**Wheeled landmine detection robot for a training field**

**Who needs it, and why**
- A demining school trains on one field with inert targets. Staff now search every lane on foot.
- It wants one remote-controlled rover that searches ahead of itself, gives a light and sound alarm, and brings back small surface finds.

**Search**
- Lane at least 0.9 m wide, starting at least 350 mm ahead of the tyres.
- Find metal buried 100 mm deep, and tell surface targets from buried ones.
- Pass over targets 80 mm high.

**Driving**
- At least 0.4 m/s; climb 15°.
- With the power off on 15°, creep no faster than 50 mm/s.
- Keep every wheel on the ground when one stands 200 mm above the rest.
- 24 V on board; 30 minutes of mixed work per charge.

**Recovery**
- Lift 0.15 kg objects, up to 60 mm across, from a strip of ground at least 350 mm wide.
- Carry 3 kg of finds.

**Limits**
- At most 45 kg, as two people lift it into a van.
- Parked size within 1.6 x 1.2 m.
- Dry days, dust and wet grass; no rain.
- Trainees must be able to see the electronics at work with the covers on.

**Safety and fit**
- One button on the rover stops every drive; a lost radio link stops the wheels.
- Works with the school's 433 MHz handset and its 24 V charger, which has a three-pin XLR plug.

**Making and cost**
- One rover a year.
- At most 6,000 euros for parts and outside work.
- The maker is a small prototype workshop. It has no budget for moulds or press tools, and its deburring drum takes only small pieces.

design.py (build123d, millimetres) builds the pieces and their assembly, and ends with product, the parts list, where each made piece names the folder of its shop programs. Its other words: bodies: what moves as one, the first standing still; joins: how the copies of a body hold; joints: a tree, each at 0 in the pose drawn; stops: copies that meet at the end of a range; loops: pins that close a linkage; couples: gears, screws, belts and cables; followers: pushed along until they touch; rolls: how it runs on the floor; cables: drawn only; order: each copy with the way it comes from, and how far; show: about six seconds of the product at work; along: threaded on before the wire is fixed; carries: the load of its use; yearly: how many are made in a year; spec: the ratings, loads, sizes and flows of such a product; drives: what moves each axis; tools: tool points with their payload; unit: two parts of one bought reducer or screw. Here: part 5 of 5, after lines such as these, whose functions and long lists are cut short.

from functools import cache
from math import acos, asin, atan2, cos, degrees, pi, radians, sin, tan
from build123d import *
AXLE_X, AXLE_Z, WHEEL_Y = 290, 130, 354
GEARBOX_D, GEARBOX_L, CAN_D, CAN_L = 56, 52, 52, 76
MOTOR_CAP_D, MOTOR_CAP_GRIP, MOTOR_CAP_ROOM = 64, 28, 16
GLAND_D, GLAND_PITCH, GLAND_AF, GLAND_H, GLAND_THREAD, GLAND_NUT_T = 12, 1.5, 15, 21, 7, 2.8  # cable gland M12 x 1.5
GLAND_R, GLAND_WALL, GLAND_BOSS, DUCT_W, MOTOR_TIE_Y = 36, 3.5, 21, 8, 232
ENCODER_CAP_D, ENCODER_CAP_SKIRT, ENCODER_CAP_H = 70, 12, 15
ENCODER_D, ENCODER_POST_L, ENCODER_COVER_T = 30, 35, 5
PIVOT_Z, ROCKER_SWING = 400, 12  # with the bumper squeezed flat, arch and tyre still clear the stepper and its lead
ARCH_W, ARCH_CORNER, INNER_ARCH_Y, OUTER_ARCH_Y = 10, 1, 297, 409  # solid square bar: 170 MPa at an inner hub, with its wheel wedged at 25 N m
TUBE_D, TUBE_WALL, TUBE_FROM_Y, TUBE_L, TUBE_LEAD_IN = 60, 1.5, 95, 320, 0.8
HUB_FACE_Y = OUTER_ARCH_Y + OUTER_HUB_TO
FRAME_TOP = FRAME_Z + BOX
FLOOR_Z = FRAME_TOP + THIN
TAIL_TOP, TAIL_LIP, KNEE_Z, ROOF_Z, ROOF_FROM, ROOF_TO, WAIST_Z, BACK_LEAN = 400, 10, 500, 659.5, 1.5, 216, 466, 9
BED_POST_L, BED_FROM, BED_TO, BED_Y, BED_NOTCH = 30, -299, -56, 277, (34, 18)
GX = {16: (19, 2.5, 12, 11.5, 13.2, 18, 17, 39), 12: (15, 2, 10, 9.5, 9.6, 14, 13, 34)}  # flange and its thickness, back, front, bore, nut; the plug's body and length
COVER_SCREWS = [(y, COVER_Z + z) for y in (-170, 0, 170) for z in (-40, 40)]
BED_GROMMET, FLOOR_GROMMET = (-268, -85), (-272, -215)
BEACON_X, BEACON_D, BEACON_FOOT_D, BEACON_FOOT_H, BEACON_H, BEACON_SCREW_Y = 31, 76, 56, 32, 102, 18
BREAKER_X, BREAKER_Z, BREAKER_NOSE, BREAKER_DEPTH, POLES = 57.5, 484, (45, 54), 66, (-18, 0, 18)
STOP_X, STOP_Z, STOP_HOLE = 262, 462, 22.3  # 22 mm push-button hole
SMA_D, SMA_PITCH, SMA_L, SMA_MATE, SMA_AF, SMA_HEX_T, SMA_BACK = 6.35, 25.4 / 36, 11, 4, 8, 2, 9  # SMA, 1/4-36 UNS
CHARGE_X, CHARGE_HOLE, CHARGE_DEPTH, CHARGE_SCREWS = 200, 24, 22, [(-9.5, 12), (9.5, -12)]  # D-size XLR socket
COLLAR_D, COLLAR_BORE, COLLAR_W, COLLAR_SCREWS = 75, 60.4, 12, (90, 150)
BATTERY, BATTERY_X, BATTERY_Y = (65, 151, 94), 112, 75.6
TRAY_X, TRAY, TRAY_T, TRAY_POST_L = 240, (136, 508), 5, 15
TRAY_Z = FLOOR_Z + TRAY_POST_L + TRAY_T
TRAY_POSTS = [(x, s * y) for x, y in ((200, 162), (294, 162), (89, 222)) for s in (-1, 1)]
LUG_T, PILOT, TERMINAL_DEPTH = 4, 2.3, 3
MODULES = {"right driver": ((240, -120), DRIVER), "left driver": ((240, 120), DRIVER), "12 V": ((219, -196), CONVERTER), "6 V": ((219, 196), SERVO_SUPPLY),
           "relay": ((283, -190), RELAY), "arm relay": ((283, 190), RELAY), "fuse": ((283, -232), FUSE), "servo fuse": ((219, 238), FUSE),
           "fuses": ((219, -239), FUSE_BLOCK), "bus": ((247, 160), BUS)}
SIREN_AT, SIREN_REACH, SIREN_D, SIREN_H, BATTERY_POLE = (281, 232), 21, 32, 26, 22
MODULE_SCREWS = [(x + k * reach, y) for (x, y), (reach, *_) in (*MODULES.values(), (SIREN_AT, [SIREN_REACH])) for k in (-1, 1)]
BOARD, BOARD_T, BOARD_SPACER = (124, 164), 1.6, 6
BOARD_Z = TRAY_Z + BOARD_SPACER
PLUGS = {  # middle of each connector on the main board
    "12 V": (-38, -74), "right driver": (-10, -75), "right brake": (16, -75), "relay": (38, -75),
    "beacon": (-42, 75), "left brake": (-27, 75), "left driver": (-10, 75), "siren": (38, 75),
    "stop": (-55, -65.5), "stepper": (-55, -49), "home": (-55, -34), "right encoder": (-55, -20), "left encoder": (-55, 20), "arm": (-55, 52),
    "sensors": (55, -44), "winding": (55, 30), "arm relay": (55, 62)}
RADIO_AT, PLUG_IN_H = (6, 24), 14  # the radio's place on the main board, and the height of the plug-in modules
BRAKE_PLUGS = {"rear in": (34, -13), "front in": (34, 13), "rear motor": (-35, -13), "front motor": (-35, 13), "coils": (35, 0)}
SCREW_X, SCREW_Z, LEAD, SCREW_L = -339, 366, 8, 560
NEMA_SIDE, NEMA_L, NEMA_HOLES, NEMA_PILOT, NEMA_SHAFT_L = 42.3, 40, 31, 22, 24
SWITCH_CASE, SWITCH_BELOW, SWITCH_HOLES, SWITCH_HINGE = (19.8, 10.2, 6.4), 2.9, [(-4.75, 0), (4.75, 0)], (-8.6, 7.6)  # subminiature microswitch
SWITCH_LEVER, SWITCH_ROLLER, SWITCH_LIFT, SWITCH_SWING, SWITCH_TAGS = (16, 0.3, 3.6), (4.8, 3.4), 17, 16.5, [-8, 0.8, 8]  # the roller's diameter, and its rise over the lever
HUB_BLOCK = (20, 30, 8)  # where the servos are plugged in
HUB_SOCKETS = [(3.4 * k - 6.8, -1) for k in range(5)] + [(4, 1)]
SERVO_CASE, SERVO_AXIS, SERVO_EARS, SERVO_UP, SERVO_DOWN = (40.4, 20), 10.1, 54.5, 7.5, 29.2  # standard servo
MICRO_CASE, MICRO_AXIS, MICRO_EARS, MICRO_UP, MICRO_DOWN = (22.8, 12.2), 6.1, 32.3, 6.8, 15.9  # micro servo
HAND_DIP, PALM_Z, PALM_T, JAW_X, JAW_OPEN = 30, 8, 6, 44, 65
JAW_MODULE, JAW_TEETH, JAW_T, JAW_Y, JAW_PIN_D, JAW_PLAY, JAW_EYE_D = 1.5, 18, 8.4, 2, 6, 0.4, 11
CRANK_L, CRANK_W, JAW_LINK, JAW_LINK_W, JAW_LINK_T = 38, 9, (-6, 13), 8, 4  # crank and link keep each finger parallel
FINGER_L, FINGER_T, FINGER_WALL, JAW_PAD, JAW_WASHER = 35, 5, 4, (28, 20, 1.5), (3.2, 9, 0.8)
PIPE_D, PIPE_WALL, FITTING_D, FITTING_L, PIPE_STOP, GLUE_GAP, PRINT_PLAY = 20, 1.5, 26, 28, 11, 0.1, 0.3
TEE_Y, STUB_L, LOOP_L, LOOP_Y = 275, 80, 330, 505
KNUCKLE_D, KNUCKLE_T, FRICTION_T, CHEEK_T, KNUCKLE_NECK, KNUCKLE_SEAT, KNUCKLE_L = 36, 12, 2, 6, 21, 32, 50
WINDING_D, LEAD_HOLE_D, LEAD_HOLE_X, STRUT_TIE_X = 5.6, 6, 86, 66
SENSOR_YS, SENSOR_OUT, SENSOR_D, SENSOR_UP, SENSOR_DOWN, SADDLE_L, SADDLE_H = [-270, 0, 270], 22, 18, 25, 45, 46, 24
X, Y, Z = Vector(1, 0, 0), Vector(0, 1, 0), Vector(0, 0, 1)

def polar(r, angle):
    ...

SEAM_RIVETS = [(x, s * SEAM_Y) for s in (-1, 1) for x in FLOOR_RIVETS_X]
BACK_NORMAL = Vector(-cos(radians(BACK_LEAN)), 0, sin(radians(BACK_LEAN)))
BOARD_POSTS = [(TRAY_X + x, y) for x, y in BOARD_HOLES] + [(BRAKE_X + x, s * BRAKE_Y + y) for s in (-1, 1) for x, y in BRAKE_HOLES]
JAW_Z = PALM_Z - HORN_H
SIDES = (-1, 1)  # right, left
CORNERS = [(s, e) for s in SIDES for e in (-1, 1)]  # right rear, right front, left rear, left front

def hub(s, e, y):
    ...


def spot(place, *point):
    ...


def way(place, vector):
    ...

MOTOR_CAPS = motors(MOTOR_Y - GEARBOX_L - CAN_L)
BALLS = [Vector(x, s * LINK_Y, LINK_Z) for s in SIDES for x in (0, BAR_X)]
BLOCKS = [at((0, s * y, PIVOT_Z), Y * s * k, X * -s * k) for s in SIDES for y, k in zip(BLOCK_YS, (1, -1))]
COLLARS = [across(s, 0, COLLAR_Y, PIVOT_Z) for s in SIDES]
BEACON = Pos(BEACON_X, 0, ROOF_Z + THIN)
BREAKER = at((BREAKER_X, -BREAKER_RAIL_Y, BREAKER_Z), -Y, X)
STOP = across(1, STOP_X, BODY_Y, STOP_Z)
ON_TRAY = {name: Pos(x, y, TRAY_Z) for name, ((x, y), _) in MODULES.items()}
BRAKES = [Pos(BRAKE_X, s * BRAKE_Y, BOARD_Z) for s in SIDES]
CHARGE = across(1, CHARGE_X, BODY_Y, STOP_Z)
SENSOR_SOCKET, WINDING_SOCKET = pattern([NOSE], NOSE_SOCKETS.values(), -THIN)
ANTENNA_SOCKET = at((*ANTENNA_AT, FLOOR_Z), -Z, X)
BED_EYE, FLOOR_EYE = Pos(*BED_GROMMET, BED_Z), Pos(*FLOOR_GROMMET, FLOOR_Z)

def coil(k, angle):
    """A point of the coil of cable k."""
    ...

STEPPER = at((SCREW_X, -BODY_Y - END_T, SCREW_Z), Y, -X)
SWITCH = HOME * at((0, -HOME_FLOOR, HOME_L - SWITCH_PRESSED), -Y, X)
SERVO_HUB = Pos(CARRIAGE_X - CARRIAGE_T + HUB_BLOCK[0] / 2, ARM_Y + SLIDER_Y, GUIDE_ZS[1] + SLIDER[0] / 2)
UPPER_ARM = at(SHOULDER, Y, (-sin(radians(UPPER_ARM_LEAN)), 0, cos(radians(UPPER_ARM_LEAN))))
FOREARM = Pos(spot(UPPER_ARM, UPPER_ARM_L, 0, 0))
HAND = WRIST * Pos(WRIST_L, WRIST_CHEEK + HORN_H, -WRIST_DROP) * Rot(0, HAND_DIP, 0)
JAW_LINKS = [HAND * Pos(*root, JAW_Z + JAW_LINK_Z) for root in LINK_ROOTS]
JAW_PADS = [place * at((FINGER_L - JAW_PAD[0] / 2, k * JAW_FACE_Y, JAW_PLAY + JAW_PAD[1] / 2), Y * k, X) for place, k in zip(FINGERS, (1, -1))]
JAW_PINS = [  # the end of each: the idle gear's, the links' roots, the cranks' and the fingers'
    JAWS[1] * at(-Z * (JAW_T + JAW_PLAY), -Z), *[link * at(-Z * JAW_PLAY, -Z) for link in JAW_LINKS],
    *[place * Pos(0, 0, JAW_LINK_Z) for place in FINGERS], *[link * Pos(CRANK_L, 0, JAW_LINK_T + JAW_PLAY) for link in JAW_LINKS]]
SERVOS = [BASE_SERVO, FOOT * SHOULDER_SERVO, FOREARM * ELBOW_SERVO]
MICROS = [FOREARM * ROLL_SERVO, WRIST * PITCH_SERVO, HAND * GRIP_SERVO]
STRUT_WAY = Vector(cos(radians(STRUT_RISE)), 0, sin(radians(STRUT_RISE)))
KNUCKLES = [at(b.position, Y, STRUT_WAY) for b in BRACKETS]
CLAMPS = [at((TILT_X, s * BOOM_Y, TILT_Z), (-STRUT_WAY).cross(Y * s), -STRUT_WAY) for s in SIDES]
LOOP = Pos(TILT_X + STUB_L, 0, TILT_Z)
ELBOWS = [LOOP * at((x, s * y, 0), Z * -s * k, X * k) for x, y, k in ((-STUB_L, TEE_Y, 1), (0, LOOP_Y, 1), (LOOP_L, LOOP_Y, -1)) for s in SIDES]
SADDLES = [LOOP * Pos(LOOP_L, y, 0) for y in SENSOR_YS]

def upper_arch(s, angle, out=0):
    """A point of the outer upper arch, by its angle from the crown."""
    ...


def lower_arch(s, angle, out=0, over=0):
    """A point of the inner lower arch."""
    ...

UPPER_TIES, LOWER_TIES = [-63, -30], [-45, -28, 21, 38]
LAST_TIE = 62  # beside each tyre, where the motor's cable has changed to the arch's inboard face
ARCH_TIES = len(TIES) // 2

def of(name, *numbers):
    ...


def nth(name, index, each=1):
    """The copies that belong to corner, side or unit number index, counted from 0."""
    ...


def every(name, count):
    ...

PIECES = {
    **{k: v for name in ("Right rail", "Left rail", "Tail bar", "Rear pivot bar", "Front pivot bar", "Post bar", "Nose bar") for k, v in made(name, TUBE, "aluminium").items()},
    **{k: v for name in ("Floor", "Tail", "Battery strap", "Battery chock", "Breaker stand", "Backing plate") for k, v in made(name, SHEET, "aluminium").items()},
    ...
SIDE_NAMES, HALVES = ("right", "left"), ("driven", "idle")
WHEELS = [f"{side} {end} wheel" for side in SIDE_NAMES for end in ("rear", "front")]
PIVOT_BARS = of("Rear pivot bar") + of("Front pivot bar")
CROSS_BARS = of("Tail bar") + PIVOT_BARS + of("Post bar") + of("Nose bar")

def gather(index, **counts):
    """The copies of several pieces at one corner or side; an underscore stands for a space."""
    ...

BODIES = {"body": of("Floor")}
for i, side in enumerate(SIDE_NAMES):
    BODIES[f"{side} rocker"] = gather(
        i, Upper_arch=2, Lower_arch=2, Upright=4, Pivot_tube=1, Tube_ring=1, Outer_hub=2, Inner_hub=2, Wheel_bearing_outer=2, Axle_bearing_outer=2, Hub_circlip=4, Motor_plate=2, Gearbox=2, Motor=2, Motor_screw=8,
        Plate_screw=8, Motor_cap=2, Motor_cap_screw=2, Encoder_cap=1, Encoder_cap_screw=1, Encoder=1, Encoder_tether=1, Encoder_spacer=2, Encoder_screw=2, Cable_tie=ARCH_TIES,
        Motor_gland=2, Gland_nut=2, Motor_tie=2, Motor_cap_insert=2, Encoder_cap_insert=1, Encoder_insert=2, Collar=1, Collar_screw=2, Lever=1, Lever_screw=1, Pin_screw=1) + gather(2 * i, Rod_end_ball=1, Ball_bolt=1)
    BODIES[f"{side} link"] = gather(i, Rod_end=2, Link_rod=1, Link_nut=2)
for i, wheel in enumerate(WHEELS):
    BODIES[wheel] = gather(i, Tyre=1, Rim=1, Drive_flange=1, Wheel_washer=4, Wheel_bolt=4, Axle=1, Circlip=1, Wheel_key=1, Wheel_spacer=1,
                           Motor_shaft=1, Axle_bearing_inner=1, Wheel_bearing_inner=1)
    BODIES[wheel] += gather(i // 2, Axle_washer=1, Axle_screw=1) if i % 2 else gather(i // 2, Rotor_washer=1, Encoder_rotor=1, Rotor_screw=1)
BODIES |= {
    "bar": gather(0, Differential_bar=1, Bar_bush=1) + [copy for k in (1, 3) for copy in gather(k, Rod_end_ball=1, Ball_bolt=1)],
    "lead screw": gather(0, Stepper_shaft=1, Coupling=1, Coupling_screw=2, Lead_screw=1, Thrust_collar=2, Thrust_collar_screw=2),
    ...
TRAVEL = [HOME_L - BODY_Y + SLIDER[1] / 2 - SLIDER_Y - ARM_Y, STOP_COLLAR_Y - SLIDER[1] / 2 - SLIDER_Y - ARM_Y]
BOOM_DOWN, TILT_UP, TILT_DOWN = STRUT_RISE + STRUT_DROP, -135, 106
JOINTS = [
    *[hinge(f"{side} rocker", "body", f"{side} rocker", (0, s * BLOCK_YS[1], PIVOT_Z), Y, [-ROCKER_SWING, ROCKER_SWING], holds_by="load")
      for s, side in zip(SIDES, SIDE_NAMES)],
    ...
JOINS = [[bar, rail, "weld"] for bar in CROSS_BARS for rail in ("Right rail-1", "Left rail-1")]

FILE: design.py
for i in range(2):
    for k, ring in enumerate(("Inner hub", "Outer hub")):
        arches, uprights = nth("Upper arch", 2 * i + k) + nth("Lower arch", 2 * i + k), nth("Upright", 2 * i + k, 2)
        JOINS += [[arch, other, "weld"] for arch in arches for other in nth(ring, i, 2) + uprights] + [[upright, *nth("Pivot tube", i), "weld"] for upright in uprights]
    JOINS += [[tie, *(nth("Upper arch", 2 * i + 1) if k < len(UPPER_TIES) else nth("Lower arch", 2 * i)), "tie"] for k, tie in enumerate(nth("Cable tie", i, ARCH_TIES))]
    JOINS += [[*nth(a, i), *nth(b, i), how] for a, b, how in (
        ("Lever", "Pivot tube", "clamp"), ("Encoder cap insert", "Encoder cap", "press"), ("Tube ring", "Pivot tube", "glue"),
        ("Strut", "Knuckle", "glue"), ("Strut", "Clamp elbow", "glue"), ("Hinge pipe", "Elbow", "glue"),
        ("Hinge liner", "Hinge pipe", "glue"), ("Tilt clip", "Clamp elbow", "clamp"), ("Stub pipe", "Elbow", "glue"), ("Stub pipe", "Tee", "glue"), ("Wing pipe", "Tee", "glue"))]
    JOINS += [[pad, *nth(holder, i), "glue"] for pad, holder in zip(nth("Battery pad", i, 4), ["Battery strap"] * 3 + ["Battery chock"])]
    JOINS += [[washer, *nth("Boom bracket", i), "glue"] for washer in nth("Friction washer", i, 2)]
    JOINS += [[*a, *b, "glue"] for a, b in ((of("Middle pipe"), nth("Tee", i)), (nth("Wing pipe", i), nth("Elbow", 2 + i)), (nth("End pipe", i), nth("Elbow", 2 + i)),
                                            (nth("End pipe", i), nth("Elbow", 4 + i)), (of("Front pipe"), nth("Elbow", 4 + i)))]
for i in range(4):
    JOINS += [[*nth("Axle bearing inner", i), *nth("Axle", i), "press"]]
    JOINS += [[*nth("Pivot bush", i), *nth("Pivot block", i), "press"], [*nth("Bumper", i), PIVOT_BARS[i % 2], "glue"]]
    JOINS += [[*nth("Motor cap insert", i), *nth("Motor cap", i), "press"], [*nth("Encoder insert", i), *nth("Encoder cap", i // 2), "press"], [*nth("Motor tie", i), *nth("Gearbox", i), "tie"]]
JOINS += [[nut, panel, "press"] for panel, nuts in (("Right side-1", of("Clinch nut", 1, 2, 5)), ("Left side-1", of("Clinch nut", 3, 4, 6))) for nut in nuts]
JOINS += [[nut, "Nose-1", "press"] for nut in every("Cover nut", len(COVER_SCREWS))]
JOINS += [["Grommet-1", "Hood-1", "snap"], ["Bed grommet-1", "Bed-1", "snap"], ["Small grommet-1", "Floor-1", "snap"], ["Strut tie-1", "Strut-1", "tie"]]
JOINS += [[saddle, "Front pipe-1", "glue"] for saddle in every("Saddle", 3)]
JOINS += [["Roof pane-1", "Hood-1", "glue"], ["Bar bush-1", "Differential bar-1", "press"], ["Screw bush-1", "Screw plate-1", "press"], ["Breaker-1", "Top-hat rail-1", "snap"],
          ["Servo hub-1", "Carriage-1", "glue"], ["Jaw pad-1", "Driven finger-1", "glue"], ["Jaw pad-2", "Idle finger-1", "glue"],
          ["Base bearing outer-1", "Carriage-1", "glue"], ["Base bearing inner-1", "Foot-1", "glue"], ["Home insert-1", "Home block-1", "press"]]


# ---- Order of assembly
def put(copies, source=None, travel=30, **more):
    copies = [copies] if isinstance(copies, str) else copies
    return {"put": copies, **({"from": source, "travel": travel} if source is not None else {}), **more}


def group(name, *steps):
    return {"group": name, "steps": list(steps)}


def rocker_steps(i):
    s, side = SIDES[i], SIDE_NAMES[i]
    out = Y * s
    planes = [group(f"{side} {name} arches", put(nth("Lower arch", 2 * i + k)), put(nth("Upper arch", 2 * i + k), Z), put(nth(ring, i, 2), -Z), put(nth("Upright", 2 * i + k, 2), out))
              for k, (name, ring) in enumerate((("inner", "Inner hub"), ("outer", "Outer hub")))]
    before, steps = planes, [put(f"@{side} inner arches"), put(nth("Pivot tube", i), -out, 230), put(f"@{side} outer arches", out, 60)]
    for c in (2 * i, 2 * i + 1):
        wheel, place, away = WHEELS[c], hub(*CORNERS[c], 0), way(MOTOR_CAPS[c], -Y)
        before += [group(wheel, put(gather(c, Rim=1, Tyre=1)), put(nth("Drive flange", c), -out), put(nth("Wheel washer", c, 4), out, 40), put(nth("Wheel bolt", c, 4), out, 70)),
                   group(f"{wheel} motor", put(gather(c, Gearbox=1, Motor=1, Motor_shaft=1)), put(nth("Motor plate", c), out, 50), put(nth("Motor screw", c, 4), out)),
                   group(f"{wheel} axle", put(nth("Axle", c)), put(gather(c, Axle_bearing_outer=1, Axle_bearing_inner=1), -out), put(nth("Circlip", c), -out), put(nth("Wheel key", c), way(place, -X), 10)),
                   group(f"{wheel} cap", put(nth("Motor cap", c)), put(nth("Motor cap insert", c), away), put(nth("Gland nut", c), path=[away * 30, out * 20]), put(nth("Motor gland", c), out, 15))]
        steps += [put(nth("Hub circlip", 2 * c), out, 15), put(gather(c, Wheel_bearing_outer=1, Wheel_bearing_inner=1), -out), put(nth("Hub circlip", 2 * c + 1), -out, 15),
                  put(nth("Wheel spacer", c), -out, 15), put(f"@{wheel}", -Z, 200), put(f"@{wheel} axle", -out, 150), put(nth("Axle washer" if c % 2 else "Rotor washer", i), out),
                  put(f"@{wheel} motor", -out, 50), put(nth("Plate screw", c, 4), -out), put(f"@{wheel} cap", -out, 40), put(nth("Motor cap screw", c), away)]
    before += [group(f"{side} encoder cap", put(nth("Encoder cap", i)), put(nth("Encoder cap insert", i), -Z), put(nth("Encoder insert", i, 2), out))]
    steps += [put(nth("Axle screw", i), out), put(f"@{side} encoder cap", out), put(nth("Encoder cap screw", i), -Z), put(nth("Encoder spacer", i, 2), out), put(gather(i, Encoder=1, Encoder_rotor=1, Encoder_tether=1), out, 70),
              put(nth("Rotor screw", i), out, 80), put(nth("Encoder screw", i, 2), out, 60), put(gather(i, Cable_tie=ARCH_TIES, Motor_tie=2), in_place="tied")]
    charge = [put("Charge socket-1", out), put(every("Charge screw", 2), out)] if s > 0 else []
    return [*before, group(f"{side} rocker", *steps),
            group(f"{side} panel", put(f"{side.capitalize()} side-1"), put(nth("Clinch nut", i, 2), -Z, 5), put(nth("Clinch nut", 4 + i), -BACK_NORMAL, 5), *charge),
            *[group(f"block {k + 1}", put(nth("Pivot block", k)), put(nth("Pivot bush", k), way(BLOCKS[k], Z))) for k in (2 * i, 2 * i + 1)],
            # With the rocker on its side, panel, blocks, collar and lever are threaded on its tube one by one; the blocks line up on it.
            group(f"{side} pivot", put(f"@{side} rocker"), put(f"@{side} panel", -out, 200), put(f"@block {2 * i + 2}", -out, 170), put(nth("Collar", i), -out, 150),
                  *[put(nth("Collar screw", 2 * i + k), way(COLLARS[i], (*polar(1, a), 0))) for k, a in enumerate(COLLAR_SCREWS)],
                  put(nth("Lever", i), -out, 50), put(nth("Pin screw", i), X), put(nth("Lever screw", i), X), put(f"@block {2 * i + 1}", -out, 40), put(nth("Tube ring", i), -out)),
            group(f"{side} link", put(nth("Link rod", i)), *[put(nth("Link nut", 2 * i + k), X * e) for k, e in enumerate((-1, 1))],
                  *[put(gather(2 * i + k, Rod_end=1, Rod_end_ball=1), X * e) for k, e in enumerate((-1, 1))]),
            group(f"{side} strut", put(nth("Strut", i)), put(nth("Knuckle", i), -STRUT_WAY), put(nth("Clamp elbow", i), STRUT_WAY), put(nth("Tilt clip", i), out)),
            group(f"{side} bracket", put(nth("Boom bracket", i)), put(nth("Friction washer", i, 2), STRUT_WAY, 45)),
            group(f"{side} strap", put(nth("Battery strap", i)), put(nth("Battery pad", i, 4)[:3], -Z, 100)),
            group(f"{side} chock", put(nth("Battery chock", i)), put(nth("Battery pad", i, 4)[3], -out))]


def both(name):
    """A step for each side, coming from outboard."""
    return [put(nth(name, i), Y * s) for i, s in enumerate(SIDES)]


def micro_steps(k, link):
    out = way(MICROS[k], Z)
    return [put(gather(k, Micro_servo=1, Micro_horn=1), out), put(nth("Micro screw", k, 2), out), put(link, out), put(nth("Micro horn screw", k, 2), out, 60)]


def pin_steps(*numbers):
    """The washers and screws on the ends of the gripper's pins."""
    return [put(of(name, *numbers), way(JAW_PINS[numbers[0] - 1], Z), 15) for name in ("Jaw washer", "Jaw screw")]


ORDER = [
    *rocker_steps(0), *rocker_steps(1),
    *[group(f"{name.lower()} {k + 1}", put(nth(name, k)), put(nth(sleeve, k), Z, 40)) for name, sleeve, count in (("Block bolt", "Frame sleeve", 8), ("Stand bolt", "Stand sleeve", 2)) for k in range(count)],
    group("nose", put("Nose-1"), put(every("Cover nut", len(COVER_SCREWS)), -X, 5), put(of("Sensor socket") + of("Winding socket"), -X), put(of("Sensor socket nut") + of("Winding socket nut"), X)),
    put("Right rail-1"), put(CROSS_BARS, Y), put("Left rail-1", Y),
    put(of("Bumper", 1, 3), X, 10), put(of("Bumper", 2, 4), -X, 10),
    put("Floor-1", Z), put(every("Floor rivet", 6), Z), put("Small grommet-1", Z), put("Antenna socket-1", Z), put("Antenna socket nut-1", -Z),
    put(every("Bed post", 4) + every("Tray post", len(TRAY_POSTS)), Z), put(every("Post screw", 4 + len(TRAY_POSTS)), -Z),
    *[put(f"@{side} pivot", path=[Z * 78, Y * s * 230]) for s, side in zip(SIDES, SIDE_NAMES)], *[put(f"@block bolt {k + 1}", -Z, 45) for k in range(8)], put(every("Seam rivet", len(SEAM_RIVETS)), Z),
    put("@right chock", Z), put("@left chock", Z), put(of("Floor rivet", 7, 8, 9, 10), Z),
    put("@nose", X), put(every("Nose rivet", 6), X), put("Tail-1", -X), put(every("Tail rivet", 4), -X),
    group("bar", put("Differential bar-1"), put("Bar bush-1", Z), put("Bar post-1", Z)),
    put("Post bolt-1", Z, 60), put("@bar", -Z, 40), put("Post washer-1", -Z), put("Post nut-1", -Z),
    *[step for i, s in enumerate(SIDES) for step in (put(f"@{SIDE_NAMES[i]} link", -Z, 40), put(nth("Ball bolt", 2 * i), Y * s, 35), put(nth("Ball bolt", 2 * i + 1), -Z, 35))],
    put("Battery-1", Z, 320), put("Battery-2", Z, 320), put("@right strap", Z, 320), put("@left strap", Z, 320), put(every("Strap screw", 4), Z), put(every("Strap nut", 4), -Z, 10),
    group("tray", put("Tray-1"), put(gather(0, Motor_driver=2, Converter_12_V=1, Converter_6_V=1, Drive_relay=1, Arm_relay=1, Fuse_holder=1, Servo_fuse=1, Fuse_block=1, Negative_bus=1, Siren=1), Z),
          put(every("Module screw", len(MODULE_SCREWS)), Z), put(every("Board spacer", len(BOARD_POSTS)), Z), put(gather(0, Main_board=1, Brake_board=2), Z), put(every("Board screw", len(BOARD_POSTS)), Z)),
    put("@tray", path=[(-6, 0, 0), (0, 0, 320)]), put(every("Tray screw", len(TRAY_POSTS)), Z),
    group("breaker", put("Breaker stand-1"), put("Top-hat rail-1", -Y), put(every("Rail rivet", 2), Y), put(of("Breaker") + of("Breaker toggle"), -Y)),
    put("@breaker", path=[Y * 10, Z * 100, Y * 29, Z * 250]), put("@stand bolt 1", -Z, 45), put("@stand bolt 2", -Z, 45), put(every("Stand nut", 2), Z, 15),
    put(of("Stop button") + of("Stop head"), Y), put("Stop nut-1", path=[-Y * 20, Z * 250]), put("Stop contacts-1", path=[-Y * 20, Z * 250]),
    put("Relief tie-1", in_place="tied"),
    group("bed", put("Bed-1"), put("Bed grommet-1", Z), put("Arm cable tie-1", in_place="tied")), put("@bed", Z, 100), put(every("Bed screw", 4), Z),

    group("stepper", put("Stepper plate-1"), put(gather(0, Stepper=1, Stepper_stator=1, Stepper_shaft=1), -Y), put(every("Stepper screw", 4), Y), put("Coupling-1", Y), put("Coupling screw-1", Z)),
    group("arm", put("Carriage-1"), put(gather(0, Servo=1, Servo_horn=1), X, 40), put(nth("Servo screw", 0, 4), X), put("Lead nut-1", Y), put(every("Nut screw", 2), Y),
          put(every("Slider", 2), X), put(every("Slider screw", 8), -X), put("Servo hub-1", Z), put(gather(0, Base_bearing_outer=1, Base_bearing_inner=1), -X), put("Foot-1", -X), put(every("Horn screw", 2), -X, 70),
          put(gather(1, Servo=1, Servo_horn=1), -Y, 45), put(nth("Servo screw", 1, 4), -Y)),
    *[group(f"{half} finger", put(f"{half.capitalize()} finger-1"), put(nth("Jaw pad", k), way(JAW_PADS[k], Z))) for k, half in enumerate(HALVES)],
    group("forearm", put("Forearm-1"), put(gather(2, Servo=1, Servo_horn=1), -Y), put(nth("Servo screw", 2, 4), -Y), *micro_steps(0, "Wrist-1"), *micro_steps(1, "Hand-1"),
          put(every("Jaw link", 2), way(HAND, -Z), 15), *pin_steps(2, 3), put("@driven finger", way(HAND, -Z)), put("@idle finger", way(HAND, -Z)), *pin_steps(6, 7),
          *micro_steps(2, "Driven jaw-1"), put("Idle jaw-1", way(HAND, -Z), 15), *pin_steps(1), *pin_steps(4, 5), put("Upper arm-1", Y), put(of("Horn screw", 7, 8, 9, 10), Y)),
    group("screw plate", put("Screw plate-1"), put("Screw bush-1", -Y)),
    group("home stop", put("Home stop screw-1"), put("Home stop nut-1", -Y, 20)),
    group("home", put("Home block-1"), put("Home insert-1", Y, 10), put("@home stop", Y, 15), put(of("Home switch") + of("Home switch lever"), -Z), put(every("Switch screw", 2), -Z)),
    group("traverse", put("@stepper"), put("@home", Y), put("Home screw-1", -Y), put(every("Guide rod", 2), Y, 50), put(nth("Guide washer", 0, 2), -Y), put(nth("Guide screw", 0, 2), -Y),
          put("Lead screw-1", Y), put("Coupling screw-2", Z, 50), put("@arm", Y, 400), put("Stop collar-1", Y, 40), put("Thrust collar-1", Y, 40), put("@screw plate", Y),
          put(nth("Guide washer", 1, 2), Y), put(nth("Guide screw", 1, 2), Y), put("Thrust washer-1", Y, 20), put("Thrust collar-2", Y, 20), put(every("Thrust collar screw", 2) + of("Stop collar screw"), -X)),
    put("@traverse", -X, 70),
    *[step for i, s in enumerate(SIDES) for step in (
        put(nth("End screw", i, 2), Y * s), put(nth("Backing plate", i), path=[Y * -s * 10.5, Z * 60]), put(nth("End nut", i, 2), path=[Y * -s * 8.5, Z * 60]))],
    put("@forearm", path=[(0, 5, 0), (0, 0, 150)]), put(of("Horn screw", 3, 4, 5, 6), Y),

    group("front bar", put("Front pipe-1"), put("Saddle-2", Y, 520), put("Saddle-3", Y, 250), put("Saddle-1", -Y, 250), put(of("Elbow", 5), -Y), put(of("Elbow", 6), Y),
          put(every("Sensor", 3), Z, 70), put(of("Sensor nut", 1, 3, 5), Z), put(of("Sensor nut", 2, 4, 6), -Z, 40)),
    *[group(f"{side} crank", put(nth("Elbow", i)), put(nth("Stub pipe", i), X), put(nth("Hinge pipe", i), Y * -s), put(nth("Hinge liner", i), Y * -s, 40)) for i, (s, side) in enumerate(zip(SIDES, SIDE_NAMES))],
    # The winding's one lap of cable is fed through each pipe and fitting as it goes on, and its cores are joined and tested before the last joint is cemented.
    group("detector", put("Middle pipe-1"), *both("Tee"), *both("Wing pipe"), put("Elbow-3", -Y), put("Elbow-4", Y), put(every("End pipe", 2), X), put("@front bar", X),
          put("@right crank", -X), put("@left crank", -X), put("@right strut", Y, 45), put("@left strut", -Y, 45), put("Strut tie-1", in_place="tied")),
    put("@right bracket", X), put("@left bracket", X), put(every("Bracket washer", 4), X, 70), put(every("Bracket bolt", 4), X, 70),
    put(every("Bracket sleeve", 4), path=[-X * 30, -Z * 80]), put(every("Bracket nut", 4), path=[-X * 12, -Z * 80]),
    put("Nose cover-1", X), put(every("Cover screw", len(COVER_SCREWS)), X), put(of("Sensor plug") + of("Winding plug"), X, 15),
    put("@detector", STRUT_WAY, 45), put(every("Boom bolt", 2), -Y, 45), put(every("Boom washer", 2), Y, 20), put(every("Wing nut", 2), Y, 20),
    put("Line connector-1", in_place="threaded"), put("Antenna-1", -Z),
    group("hood", put("Hood-1"), put("Roof pane-1", -Z), put("Grommet-1", Z), put(of("Beacon base") + of("Beacon lens"), Z), put(every("Beacon screw", 2), -Z)),
    put("@hood", Z, 300), put(every("Hood screw", 4), Z), put(of("Hood screw", 5, 6), BACK_NORMAL),
]


# ---- Wiring
def on(body, *points):
    return [(body, Vector(point)) for point in points]


def cable(d, finish, leaves, stations, arrives):
    """A smooth run through its stations, with the ways in which it leaves the first and arrives at the last."""
    steps = [b - a for (_, a), (_, b) in zip(stations, stations[1:])]
    ways = [Vector(leaves), *(a * (b.length / a.length) + b * (a.length / b.length) for a, b in zip(steps, steps[1:])), Vector(arrives)]
    return {"d": d, "finish": finish, "through": [[body, point, w.normalized()] for (body, point), w in zip(stations, ways)]}


def servo_lead(leaves, stations, arrives):
    """Three cores side by side: ground, 6 V and pulse."""
    aside = [Z * CORE_D, *[Vector(0.6, 0.6, 0.6) * CORE_D] * (len(stations) - 2), Z * CORE_D]
    return [cable(CORE_D, colour, leaves, [(body, point + step * k) for (body, point), step in zip(stations, aside)], arrives)
            for k, colour in ((-1, "#5a3220 plastic"), (0, RED), (1, ORANGE))]


def plug(name, aside=0):
    return Vector(TRAY_X + PLUGS[name][0] + aside, PLUGS[name][1], BOARD_Z + BOARD_T + 6)


def brake_plug(i, name, aside=0):
    return spot(BRAKES[i], BRAKE_PLUGS[name][0], BRAKE_PLUGS[name][1] + aside, BOARD_T + 6)


def terminal(name, mark):
    _, _, height, _, terminals = MODULES[name][1]
    return spot(ON_TRAY[name], *terminals[mark], height - TERMINAL_DEPTH)


def pole(s, x):
    return Vector(BATTERY_X + x * BATTERY_POLE, s * (BATTERY_Y + BATTERY[1] / 2 - 14), FLOOR_Z + BATTERY[2] + 5)


def jumper(d, finish, start, end, height):
    """A bow between two terminals that look up."""
    span, top = end - start, max(start.Z, end.Z) + height
    run = Vector(span.X, span.Y, 0)
    bend = min(height, run.length / 2)
    knees = [Vector(p.X, p.Y, top) + run.normalized() * k * bend for p, k in ((start, 1), (end, -1))]
    through = [(start, Z), *((knee, run.normalized()) for knee in knees[:1 + (run.length > 2 * bend + 5)]), (end, -Z)]
    return {"d": d, "finish": finish, "through": [["body", point, w] for point, w in through]}


RED, DARK, WHITE, ORANGE, GREY = "red plastic", "black rubber", "#e8e8e0 plastic", "#e8641e plastic", "grey plastic"
POWER_D, SERVO_D, BRANCH_D, MOTOR_D, SIGNAL_D, LEAD_D, THIN_D, CORE_D, CORD_D, COAX_D = 4.2, 3.5, 2.5, 5.5, 4, 3, 2, 1.4, 2.5, 1.37
OVER = FLOOR_Z + BATTERY[2] + 22  # cables cross the batteries at this height
UNDER = FLOOR_Z + 4.5  # and lie on the floor at this one
BREAKER_IN, BREAKER_OUT = spot(BREAKER, 40, 0, 22), spot(BREAKER, -40, 0, 22)
to_the_floor_eye = lambda aside, lane: [Vector(point) + Vector(*aside, 0) * spread for spread, point in (
    (lane, (170, -45, 435)), (lane, (BATTERY_X, -22, OVER - 3)), (lane, (50, -20, 420)), (lane, (0, -25, 358)), (lane, (BED_TO, -45, UNDER)), (lane, (-190, -142, UNDER + 4)),
    (lane, (-238, -184, 365)), (1, (-262, -206, 369)), (1, (*FLOOR_GROMMET, FLOOR_Z + 7)), (1, (*FLOOR_GROMMET, FLOOR_Z + 1)), (1, (*FLOOR_GROMMET, FRAME_TOP - 4)))]

CABLES = [
    # batteries, main fuse, breaker, drive relay and drivers
    jumper(POWER_D, GREY, pole(-1, -1), pole(1, -1), 45),
    jumper(POWER_D, RED, pole(-1, 1), terminal("fuse", "in"), 20),
    jumper(POWER_D, DARK, pole(1, 1), terminal("bus", 1), 20),
    cable(POWER_D, RED, Z, on("body", terminal("fuse", "out"), (265, -238, 455), (180, -237, BREAKER_Z), BREAKER_IN), -X),
    cable(POWER_D, RED, -X, on("body", BREAKER_OUT, (-8, -203, BREAKER_Z), (26, -167, BREAKER_Z), (200, -184, 476), (262, -194, 446), terminal("relay", "30")), -Z),
    *[wire for side, screw, height in (("right", 5, 62), ("left", 6, 22)) for wire in (
        jumper(POWER_D, RED, terminal("relay", "87"), terminal(f"{side} driver", "+"), 72 - height),
        jumper(POWER_D, DARK, terminal("bus", screw), terminal(f"{side} driver", "-"), height))],
    # fused branches: the main board, the arm and the charging socket
    *[jumper(d, colour, terminal(*start), terminal(*end), height) for d, colour, start, end, height in (
        (POWER_D, RED, ("relay", "30"), ("fuses", "arm in"), 30), (POWER_D, RED, ("fuses", "arm in"), ("fuses", "12 V in"), 14), (POWER_D, RED, ("fuse", "out"), ("fuses", "charge in"), 16),
        (BRANCH_D, RED, ("fuses", "12 V out"), ("12 V", "in +"), 16), (BRANCH_D, DARK, ("bus", 3), ("12 V", "in -"), 68),
        (BRANCH_D, RED, ("fuses", "arm out"), ("arm relay", "30"), 66), (BRANCH_D, RED, ("arm relay", "87"), ("6 V", "in +"), 16), (BRANCH_D, DARK, ("bus", 2), ("6 V", "in -"), 14),
        (SERVO_D, RED, ("6 V", "out +"), ("servo fuse", "in"), 16))],
    cable(BRANCH_D, RED, Z, on("body", terminal("fuses", "charge out"), (228, -205, 460), (210, 100, 470), (204, 228, STOP_Z), spot(CHARGE, -4, 0, -CHARGE_DEPTH)), Y),
    cable(BRANCH_D, DARK, Z, on("body", terminal("bus", 4), (240, 172, 435), (200, 222, STOP_Z - 4), spot(CHARGE, 4, 0, -CHARGE_DEPTH)), Y),
    *[jumper(BRANCH_D, colour, terminal("12 V", mark), plug("12 V", x), 40) for colour, mark, x in ((RED, "out +", -2), (DARK, "out -", 2))],
    # from the main board
    *[jumper(THIN_D, colour, plug("relay", x), terminal("relay", mark), 28) for colour, mark, x in ((RED, "86", -1.25), (GREY, "85", 1.25))],
    *[jumper(THIN_D, colour, plug("arm relay") + Y * y, terminal("arm relay", mark), 28) for colour, mark, y in ((RED, "86", -1.25), (GREY, "85", 1.25))],
    *[jumper(THIN_D, colour, plug("siren", x), Vector(*SIREN_AT, TRAY_Z + SIREN_H) + Vector(2 * x, -11), 42) for colour, x in ((RED, -1), (DARK, 1))],
    *[jumper(SIGNAL_D, GREY, plug(f"{side} driver"), terminal(f"{side} driver", "control"), 20) for side in SIDE_NAMES],
    *[jumper(LEAD_D, GREY, plug(f"{side} brake"), brake_plug(i, "coils"), 52) for i, side in enumerate(SIDE_NAMES)],
    cable(THIN_D, RED, Z, on("body", plug("stop") - Y * 3, (193, -60, 425), (225, 10, 446), (256, 110, 454), (260, 200, 495), (262, 228, 500), spot(STOP, 0, 13, -39)), -Z),
    cable(THIN_D, RED, Z, on("body", plug("stop") + Y * 3, (195, -54, 416), (228, 10, 428), (258, 100, 422), (260, 200, 420), (262, 230, 426), spot(STOP, 0, -13, -39)), Z),
    cable(SIGNAL_D + 1, DARK, Z, on("body", plug("sensors"), (288, -70, 440), (272, -165, 474), (282, -208, 478), spot(SENSOR_SOCKET, 0, 0, -GX[16][2])), X),
    cable(LEAD_D, DARK, Z, on("body", plug("winding"), (300, 0, 414), (303, -130, 414), (297, -156, 398), (297, -164, 382), spot(WINDING_SOCKET, 0, 0, -GX[12][2])), X),
    # The antenna's lead runs from the radio's U.FL socket round the tray's rear edge and under the board.
    cable(COAX_D, DARK, Z, on("body", (TRAY_X + RADIO_AT[0], RADIO_AT[1], BOARD_Z + BOARD_T + PLUG_IN_H), (232, 30, 402), (180, 34, 398), (160, 34, 374), (178, 30, 353), (218, 13, 354),
                              (241, 4, 365), spot(ANTENNA_SOCKET, 0, 0, -SMA_BACK)), -Z),
    # The beacon's lead hangs in a loop, so that the hood lifts off and stands beside the rover.
    cable(SIGNAL_D, DARK, Z, on("body", plug("beacon"), (190, 78, 450), (160, 120, 510), (110, 190, 530), (60, 170, 520), (70, 60, 500), (120, -30, 505), (100, -90, 530), (55, -60, 575),
                                (BEACON_X, 0, ROOF_Z - 25), spot(BEACON, 0, 0, 10)), Z),
    cable(SIGNAL_D, DARK, Z, on("body", plug("stepper"), *to_the_floor_eye((-1.1, 0), 1), (-288, -238, 318), (-309, -250, 321), (-328, -259, 325), (-348, -272, 333), (-354, -292, 341), (-344, -311, 342),
                                (-322, -317, 342), (-303, -319, 344), (-298, -319.5, 358), spot(STEPPER, -NEMA_SIDE / 2 - 5, 0, 4.5 - NEMA_L)), -X),
    *[cable(CORE_D, colour, Z, on("body", plug("home") + Y * 2.5 * s, *to_the_floor_eye((1.7, 0.8 * s), 2.5), (-277, -228 + s, 316), (-294, -258 + 2 * s, 296), spot(SWITCH, tag - 10, -19 - 2 * s, 3),
                                  spot(SWITCH, tag, -SWITCH_BELOW - 6.4, SWITCH_CASE[2] / 2)), Y) for s, colour, tag in zip(SIDES, (DARK, ORANGE), SWITCH_TAGS[::2])],
]
for i, (s, side) in enumerate(zip(SIDES, SIDE_NAMES)):  # over the brake board, through the pivot tube, out at its open end and down the arches
    rocker, mouth, tied = f"{side} rocker", TUBE_FROM_Y + TUBE_L, (ARCH_W + MOTOR_D) / 2
    for e, end, lane in ((-1, "rear", 0), (1, "front", 7)):
        x, cap = e * 9, MOTOR_CAPS[CORNERS.index((s, e))]
        beside = lambda y: (e * (AXLE_X - (GEARBOX_D + MOTOR_D) / 2), s * y, AXLE_Z)
        CABLES += [jumper(BRANCH_D, colour, terminal(f"{side} driver", f"{end} {mark}"), brake_plug(i, f"{end} in", e * y), 20 + lane + y) for colour, mark, y in ((RED, "A", -2), (DARK, "B", 2))]
        CABLES.append(cable(MOTOR_D, WHITE, Z, on(
            "body", brake_plug(i, f"{end} motor"), (99, s * 194, 416 + lane), (80, s * 168, 420 + lane), (63, s * 135, 414 + lane), (56, s * 85, 400 + lane), (30, s * (56 + lane), 392 + lane),
            (x + 2, s * (72 + lane), 388)) + on(
            rocker, (x, s * (TUBE_FROM_Y + 15), 386), (x, s * 260, 382), (x, s * (mouth - 25), 382), (x, s * mouth, 379), (x, s * (mouth + 17), 359), (x + 4, s * (mouth - 3), 339), (x + 8, s * 370, 345), (e * 18, s * 325, 349),
            lower_arch(s, e * 10, tied + 2), *[lower_arch(s, e * a, tied) for a in (15, 21, 28, 38, 44, 46)],
            *[lower_arch(s, e * a, out, -under) for a, out, under in ((50, 8.5, 5.5), (53.5, 0, 9.5), (57, -8.5, 5.5), (LAST_TIE - 1, -tied, 0), (LAST_TIE + 1, -tied, 0))],
            (e * 258, s * 284, 176), (e * 254, s * 270, 151), (e * 257, s * 250, 133), beside(MOTOR_TIE_Y + 2), beside(MOTOR_TIE_Y - 4),
            *[spot(cap, 0, GLAND_R, MOTOR_CAP_GRIP + z) for z in (GLAND_H + 4, GLAND_H - 4, -GLAND_THREAD, -16)], spot(cap, 0, GLAND_R - 5.3, -0.7), spot(cap, 0, 17, -6)), way(cap, -Y)))
    CABLES.append(cable(SIGNAL_D + 1, WHITE, Z, on(
        "body", plug(f"{side} encoder"), (168, s * 16, 445), (BATTERY_X, s * 12, OVER + 10), (30, s * 14, 455), (0, s * 50, 420)) + on(
        rocker, (0, s * (TUBE_FROM_Y + 15), 414), (0, s * 260, 418), (-2, s * (mouth - 10), 420), (-22, s * (mouth + 17), 416), (-60, s * (mouth + 16), 420),
        upper_arch(s, -22, tied + 1), *[upper_arch(s, a, tied) for a in (-30, -41, -52, -63)], upper_arch(s, -72, tied + 5), (-300, s * 438, 190), spot(hub(s, -1, HUB_FACE_Y), 0, ENCODER_D / 2, ENCODER_CAP_H + 18)), -Z))

# The arm's pulse cable and its two supply wires lie coiled on the bed, and pay out as the carriage travels.
for k, (d, colour, place, start) in enumerate((
        (SIGNAL_D, DARK, (0, -2.1), on("body", plug("arm"), (170, 45, 435), (BATTERY_X, 22, OVER - 4))),
        (SERVO_D, DARK, (-1.9, 1.3), on("body", terminal("6 V", "out -"), (185, 185, 450), (BATTERY_X, 110, OVER + 20), (70, 40, OVER - 10))),
        (SERVO_D, RED, (1.9, 1.3), on("body", terminal("servo fuse", "out"), (192, 194, 454), (BATTERY_X, 114, OVER + 22), (70, 44, OVER - 10))))):
    eye = BED_EYE.position + Vector(place)
    CABLES.append(cable(d, colour, Z, start + on(
        "body", (48, 18 + 5 * k, 415), (0, 12 + 5 * k, 358), (BED_TO, 5 * k, UNDER), (-180, 5 * k - 50, UNDER), eye + Vector(48, 12, -27.5), eye + Vector(22, 4, -27.5), eye + Vector(5.5, 1, -21.5),
        eye - Z * 8, eye - Z * 3, eye + Z * 2, eye + Vector(-1, -7, 19), eye + Vector(-8, -30, 23), *[coil(k, a) for a in range(225, 856, 45)],
        (-298, -70 + 4 * k, 412)) + on("carriage", spot(SERVO_HUB, HUB_BLOCK[0] / 2, 6 * k - 8, 4)), -X))

# Servo leads, 0.35 mm2. They cross pitch, elbow and shoulder on those joints' axes, where turning takes up no length,
# and hang in a slack bight at each link and round the foot.
TAILS = [spot(place, SERVO_AXIS, 0, 5 - SERVO_DOWN) for place in SERVOS] + [spot(place, 0, 0, -MICRO_DOWN) for place in MICROS]
SOCKETS = [spot(SERVO_HUB, x, s * (HUB_BLOCK[1] / 2 - 1), 4) for x, s in HUB_SOCKETS]
on_axis = lambda place, y: (place.position.X, y, place.position.Z)
round_the_foot = lambda k: on("foot", (-394 + 2 * k, -106 - 3 * k, 312 - 2 * k), (-378, -128 - 3 * k, 310 - 3 * k)) + on(
    "carriage", (-372 - 2 * k, -150 - 2 * k, 350), (-368 - k, -134, 394 + 3 * k), (-350 + 3 * k, -94, 412 + k), SOCKETS[k])
down_the_arm = lambda k: on("upper arm", on_axis(FOREARM, -89 - 3 * k), (-455 - 2 * k, -93 - 3 * k, 438), (-444 - 2 * k, -93 - 3 * k, 400), (-416, -90 - 3 * k, 372),
                            on_axis(UPPER_ARM, -90 - 3 * k)) + round_the_foot(k)
along_the_forearm = lambda k: on("wrist", (-310, -92 - k, 436 + 2 * k)) + on("forearm", (-338, -98 - k, 430 + 3 * k), (-362, -88 - 2 * k, 452 + 3 * k), (-395, -88 - 3 * k, 463))
CABLES += [
    *servo_lead(Y, on("carriage", TAILS[0], (-316, -12, 352), (-315, -8, 395), (-322, -16, 417), SOCKETS[5]), -Y),
    *servo_lead(-X, on("foot", TAILS[1], (-424, -88, 334), (-414, -100, 318)) + round_the_foot(0), Y),
    *servo_lead(-X, on("forearm", TAILS[2], (-458, -80, 462), (-468, -88, 478), (-448, -93, 482)) + down_the_arm(1)[:1] + down_the_arm(1)[2:], Y),
    *servo_lead((-0.6, 0, 1), on("forearm", TAILS[3], (-365, -56, 478), (-371, -68, 488), (-384, -84, 480), (-404, -93, 467)) + down_the_arm(2), Y),
    *servo_lead(-Y, on("wrist", TAILS[4], (-294, -82, 450)) + along_the_forearm(3) + down_the_arm(3), Y),
    *servo_lead(way(MICROS[2], -Z), on("hand", TAILS[5], (-236, -56, 472), (-250, -72, 482), (-274, -84, 472), on_axis(HAND, -88)) + along_the_forearm(4) + down_the_arm(4), Y),
]

# The sensors' leads are loosely twisted, which pays out as the boom goes down, and hang over the rear bar; their places are counted from that bar's middle.
SENSOR_LEADS = {
    "right": [(-12, -188, 14), (58, -164, 16), (116, -185, 4), (170, -213, -3), (258, -188, 6), (296, -226, 16), (326, -262, 44)],
    "middle": [(-45, -148, 10), (-16, -58, 14), (30, -8, 16), (88, 18, 9), (138, -20, -8), (240, -13, -8), (298, 18, 22), (330, 4, 47)],
    "left": [(-42, -88, 12), (-25, 10, 14), (3, 78, 14), (46, 70, 4), (112, 102, -3), (162, 114, -5), (250, 245, 2), (304, 266, 18), (332, 268, 46)]}
for k, (name, points) in enumerate(SENSOR_LEADS.items()):
    eye = spot(SENSOR_SOCKET, *polar(1.75, 120 * k), GX[16][-1] + 1)
    twist = [(x, (x - 1005) / 3 + 12 * cos(x / 9.5 + 2.1 * k), 447 + x / 12 + 12 * sin(x / 9.5 + 2.1 * k)) for x in range(390, 496, 15)]
    CABLES.append(cable(LEAD_D, DARK, X, on("body", eye, *twist) + on("detector", *[spot(LOOP, *point) for point in points], spot(SADDLES[k], SENSOR_OUT, 0, SENSOR_UP)), -Z))

# The winding's two-core lead hangs in a bight that lasts through the boom's whole swing, is tied to the right strut, and runs inside the pipes through the tilt's axis
corner = lambda place, *legs: [spot(place, *(leg * reach)) for leg, reaches in zip(legs, ((FITTING_L, 14), (14, FITTING_L))) for reach in reaches]
CABLES.append(cable(LEAD_D, DARK, X, on("body", spot(WINDING_SOCKET, 0, 0, GX[12][-1] + 1), (376, -158, 382), (399, -144, 370), (398, -140, 340)) + on(
    "boom", *[spot(KNUCKLES[0], *point) for point in ((14, 12, 46), (20, 0, 28), (34, 0, 18.5), (KNUCKLE_L, 0, 16.5), (STRUT_TIE_X, 0, 11.6), (LEAD_HOLE_X - 8, 0, 13.2), (LEAD_HOLE_X, 0, 9.2), (LEAD_HOLE_X + 12, 0, 1))],
    *corner(CLAMPS[0], X, Y)) + on("detector", *corner(ELBOWS[0], Y, X), spot(LOOP, -WINDING_D / 2, -TEE_Y, 0)), X))
# The search winding: one lap of 12 x 0.14 mm2 cable inside the loop, with its cores joined in series in the right tee
lap = [spot(LOOP, 0, -TEE_Y - 1, 0), *corner(ELBOWS[2], Y, X), *corner(ELBOWS[4], X, Y), *corner(ELBOWS[5], Y, X), *corner(ELBOWS[3], X, Y), spot(LOOP, 0, 1 - TEE_Y, 0)]
CABLES.append(cable(WINDING_D, GREY, -Y, on("detector", *lap), -Y))

# A white cord ties the two long bars together.
CORD_R = (PIPE_D + CORD_D) / 2 + 0.1
wrap = lambda x, y, e: [spot(LOOP, x + e * u, y, -e * v) for u, v in ((-10, -CORD_R), *(polar(CORD_R, a) for a in range(-90, 91, 45)), (-10, CORD_R))]
knot = spot(LOOP, LOOP_L - 40, -28, 0)
CABLES.append(cable(CORD_D, WHITE, X, on("detector", knot + Z * 1.3, *wrap(LOOP_L, -28, 1), knot - Z * 1.3, *wrap(0, -24, -1), knot + Z * 1.3 - X), X))

product = {
    "name": "Mine-detecting rover", "yearly": 1,
    "pieces": PIECES, "bodies": BODIES, "joins": JOINS, "joints": JOINTS,
    "loops": [{"type": "ball", "between": [f"{side} link", f"{side} rocker"], "at": BALLS[2 * i], "axis": Y} for i, side in enumerate(SIDE_NAMES)]
             + [{"between": [f"{half} link", f"{half} finger"], "at": spot(JAW_LINKS[k], CRANK_L, 0, JAW_LINK_T / 2), "axis": way(HAND, Z)} for k, half in enumerate(HALVES)],
    "followers": [{"joint": "home switch", "between": ["Home switch lever-1", "Slider-1"], "toward": -1}],
    "couples": [{"follows": "lead screw", "drive": "traverse", "ratio": -360 / LEAD, "between": ["Lead screw-1", "Lead nut-1"], "unit": True},
                {"follows": "idle jaw", "drive": "grip", "ratio": -1, "between": ["Idle jaw-1", "Driven jaw-1"]}],
    "stops": [*[{"joint": f"{SIDE_NAMES[c // 2]} rocker", "at": -e * ROCKER_SWING, "between": nth("Lever", c // 2) + nth("Bumper", c)} for c, (_, e) in enumerate(CORNERS)],
              {"joint": "traverse", "at": TRAVEL[0], "between": ["Slider-1", "Home stop screw-1"]}, {"joint": "traverse", "at": TRAVEL[1], "between": ["Slider-1", "Stop collar-1"]}],
    "drives": [*[{"joint": wheel, "by": nth("Gearbox", i) + nth("Motor shaft", i), "rated": 13, "peak": 25, "speed": 222} for i, wheel in enumerate(WHEELS)],
               {"joint": "traverse", "by": ["Stepper-1", "Stepper shaft-1"], "rated": 35, "peak": 70, "speed": 60},
               *[{"joint": joint, "by": nth("Servo", k) + nth("Servo horn", k), "rated": 1.1, "peak": 3.2, "speed": 300} for k, joint in enumerate(("base", "shoulder", "elbow"))],
               *[{"joint": joint, "by": nth("Micro servo", k) + nth("Micro horn", k), "rated": 0.2, "peak": 0.6, "speed": 500} for k, joint in enumerate(("wrist roll", "wrist pitch", "grip"))]],
    "tools": [{"on": "Hand-1", "at": spot(HAND, JAW_X + CRANK_L + FINGER_L - JAW_PAD[0] / 2, JAW_Y, JAW_Z + JAW_PLAY + JAW_PAD[1] / 2), "payload_kg": 0.15}],
    "rolls": {"along": X, "wheels": [[wheel, *nth("Tyre", i)] for i, wheel in enumerate(WHEELS)]},
    "carries": [{"on": ["Bed-1"], "newtons": 30}],
    # Rails:  24 V, 30 A: two 12 V 7 Ah batteries in series, the main fuse and the side breaker, on 4 mm2 wire; all returns meet on the negative bus.
    #           The XLR socket in the left wall charges them at 2 A through its own 3 A fuse, with the breaker off and the hood on.
    #         24 V for the wheels, 30 A: the drive relay's contact; it feeds both motor drivers.
    #         12 V, 3 A: its converter, behind a 3 A fuse; it feeds the main board, the beacon, the siren and the search winding.
    #         12 V after the stop button, 1.5 A: the coils of the drive relay, the arm relay and the four brake relays, and the stepper driver.
    #         6 V, 20 A: its converter, behind a 7.5 A fuse and the arm relay; a 20 A fuse and two 2.5 mm2 wires through the bed feed the servo hub.
    #         5 V, 1 A: a regulator on the main board.
    # Loads:  wheel motors, 4.2 A each: each has its own driver channel, limited to 8 A (25 N m), and on the brake board its own 5 A slow fuse and relay,
    #           by a white 2 x 1 mm2 cable through the pivot tube and a gland in the motor's cap.
    #           A brake relay at rest closes its motor on 1.5 ohm, so the wheels are braked with all power off.
    #         encoders: 5 V and two inputs each, by white 4-core cables through the pivot tube and down the rear arch.
    #         stepper, 1 A: the A4988 on the main board, by a 4-core cable through the floor.   Home switch: its closed contact, by two wires beside that cable.
    #         six servos: 6 V from the hub, each behind its own resettable 5 A fuse, and pulses from the main board's PCA9685 by a 7-core cable through the bed.
    #           Stalled together they take 3 x 4 A + 3 x 1.25 A = 16 A, which is 4.8 A from the batteries at 22 V.
    #         three proximity sensors: 5 V and one input each, by black 3-core leads to the GX16 socket in the nose.
    #         search winding, 12 turns, 0.4 mH, pulses of 2.3 A: the main board's high-side transistor and amplifier, by the GX12 socket in the nose.
    #         beacon, siren and relay coils: the main board's low-side switches.   Stop button: two wires to the main board.
    #         radio: 5 V on the main board; a coaxial lead joins it to the SMA socket in the floor, under which the antenna stands outside the metal cab.
    # Stops:  when the radio is silent for 0.3 s the controller drops the drive and brake relays; the arm stays powered and keeps its grip.
    #         The stop button's own contact cuts all eleven drives at once: it feeds the stepper driver and the coils of the drive and arm relays.
    #         Releasing it starts nothing. On a new start command the controller closes the relays, wakes the servos one by one and homes the traverse.
    "cables": CABLES, "order": ORDER,
    "show": [{"move": {"boom": BOOM_DOWN, "tilt": 7 - BOOM_DOWN}, "seconds": 1.1},
             {"move": {"roll": 700}, "seconds": 1.4}, {"light": True, "seconds": 0.4},
             {"move": {"traverse": 150, "shoulder": -122, "elbow": -123, "wrist pitch": -30, "grip": JAW_OPEN}, "seconds": 1.2},
             {"move": {"grip": 41, "base": 15, "wrist roll": 30}, "seconds": 0.5},
             {"move": {"traverse": 0, "base": 0, "shoulder": 0, "elbow": -10, "wrist roll": 0, "wrist pitch": 0}, "seconds": 1.2}, {"move": {"grip": JAW_OPEN}, "seconds": 0.3}],
    "spec": {"grams": 35000,
             "volts": 24, "run_hours": 0.5},
}
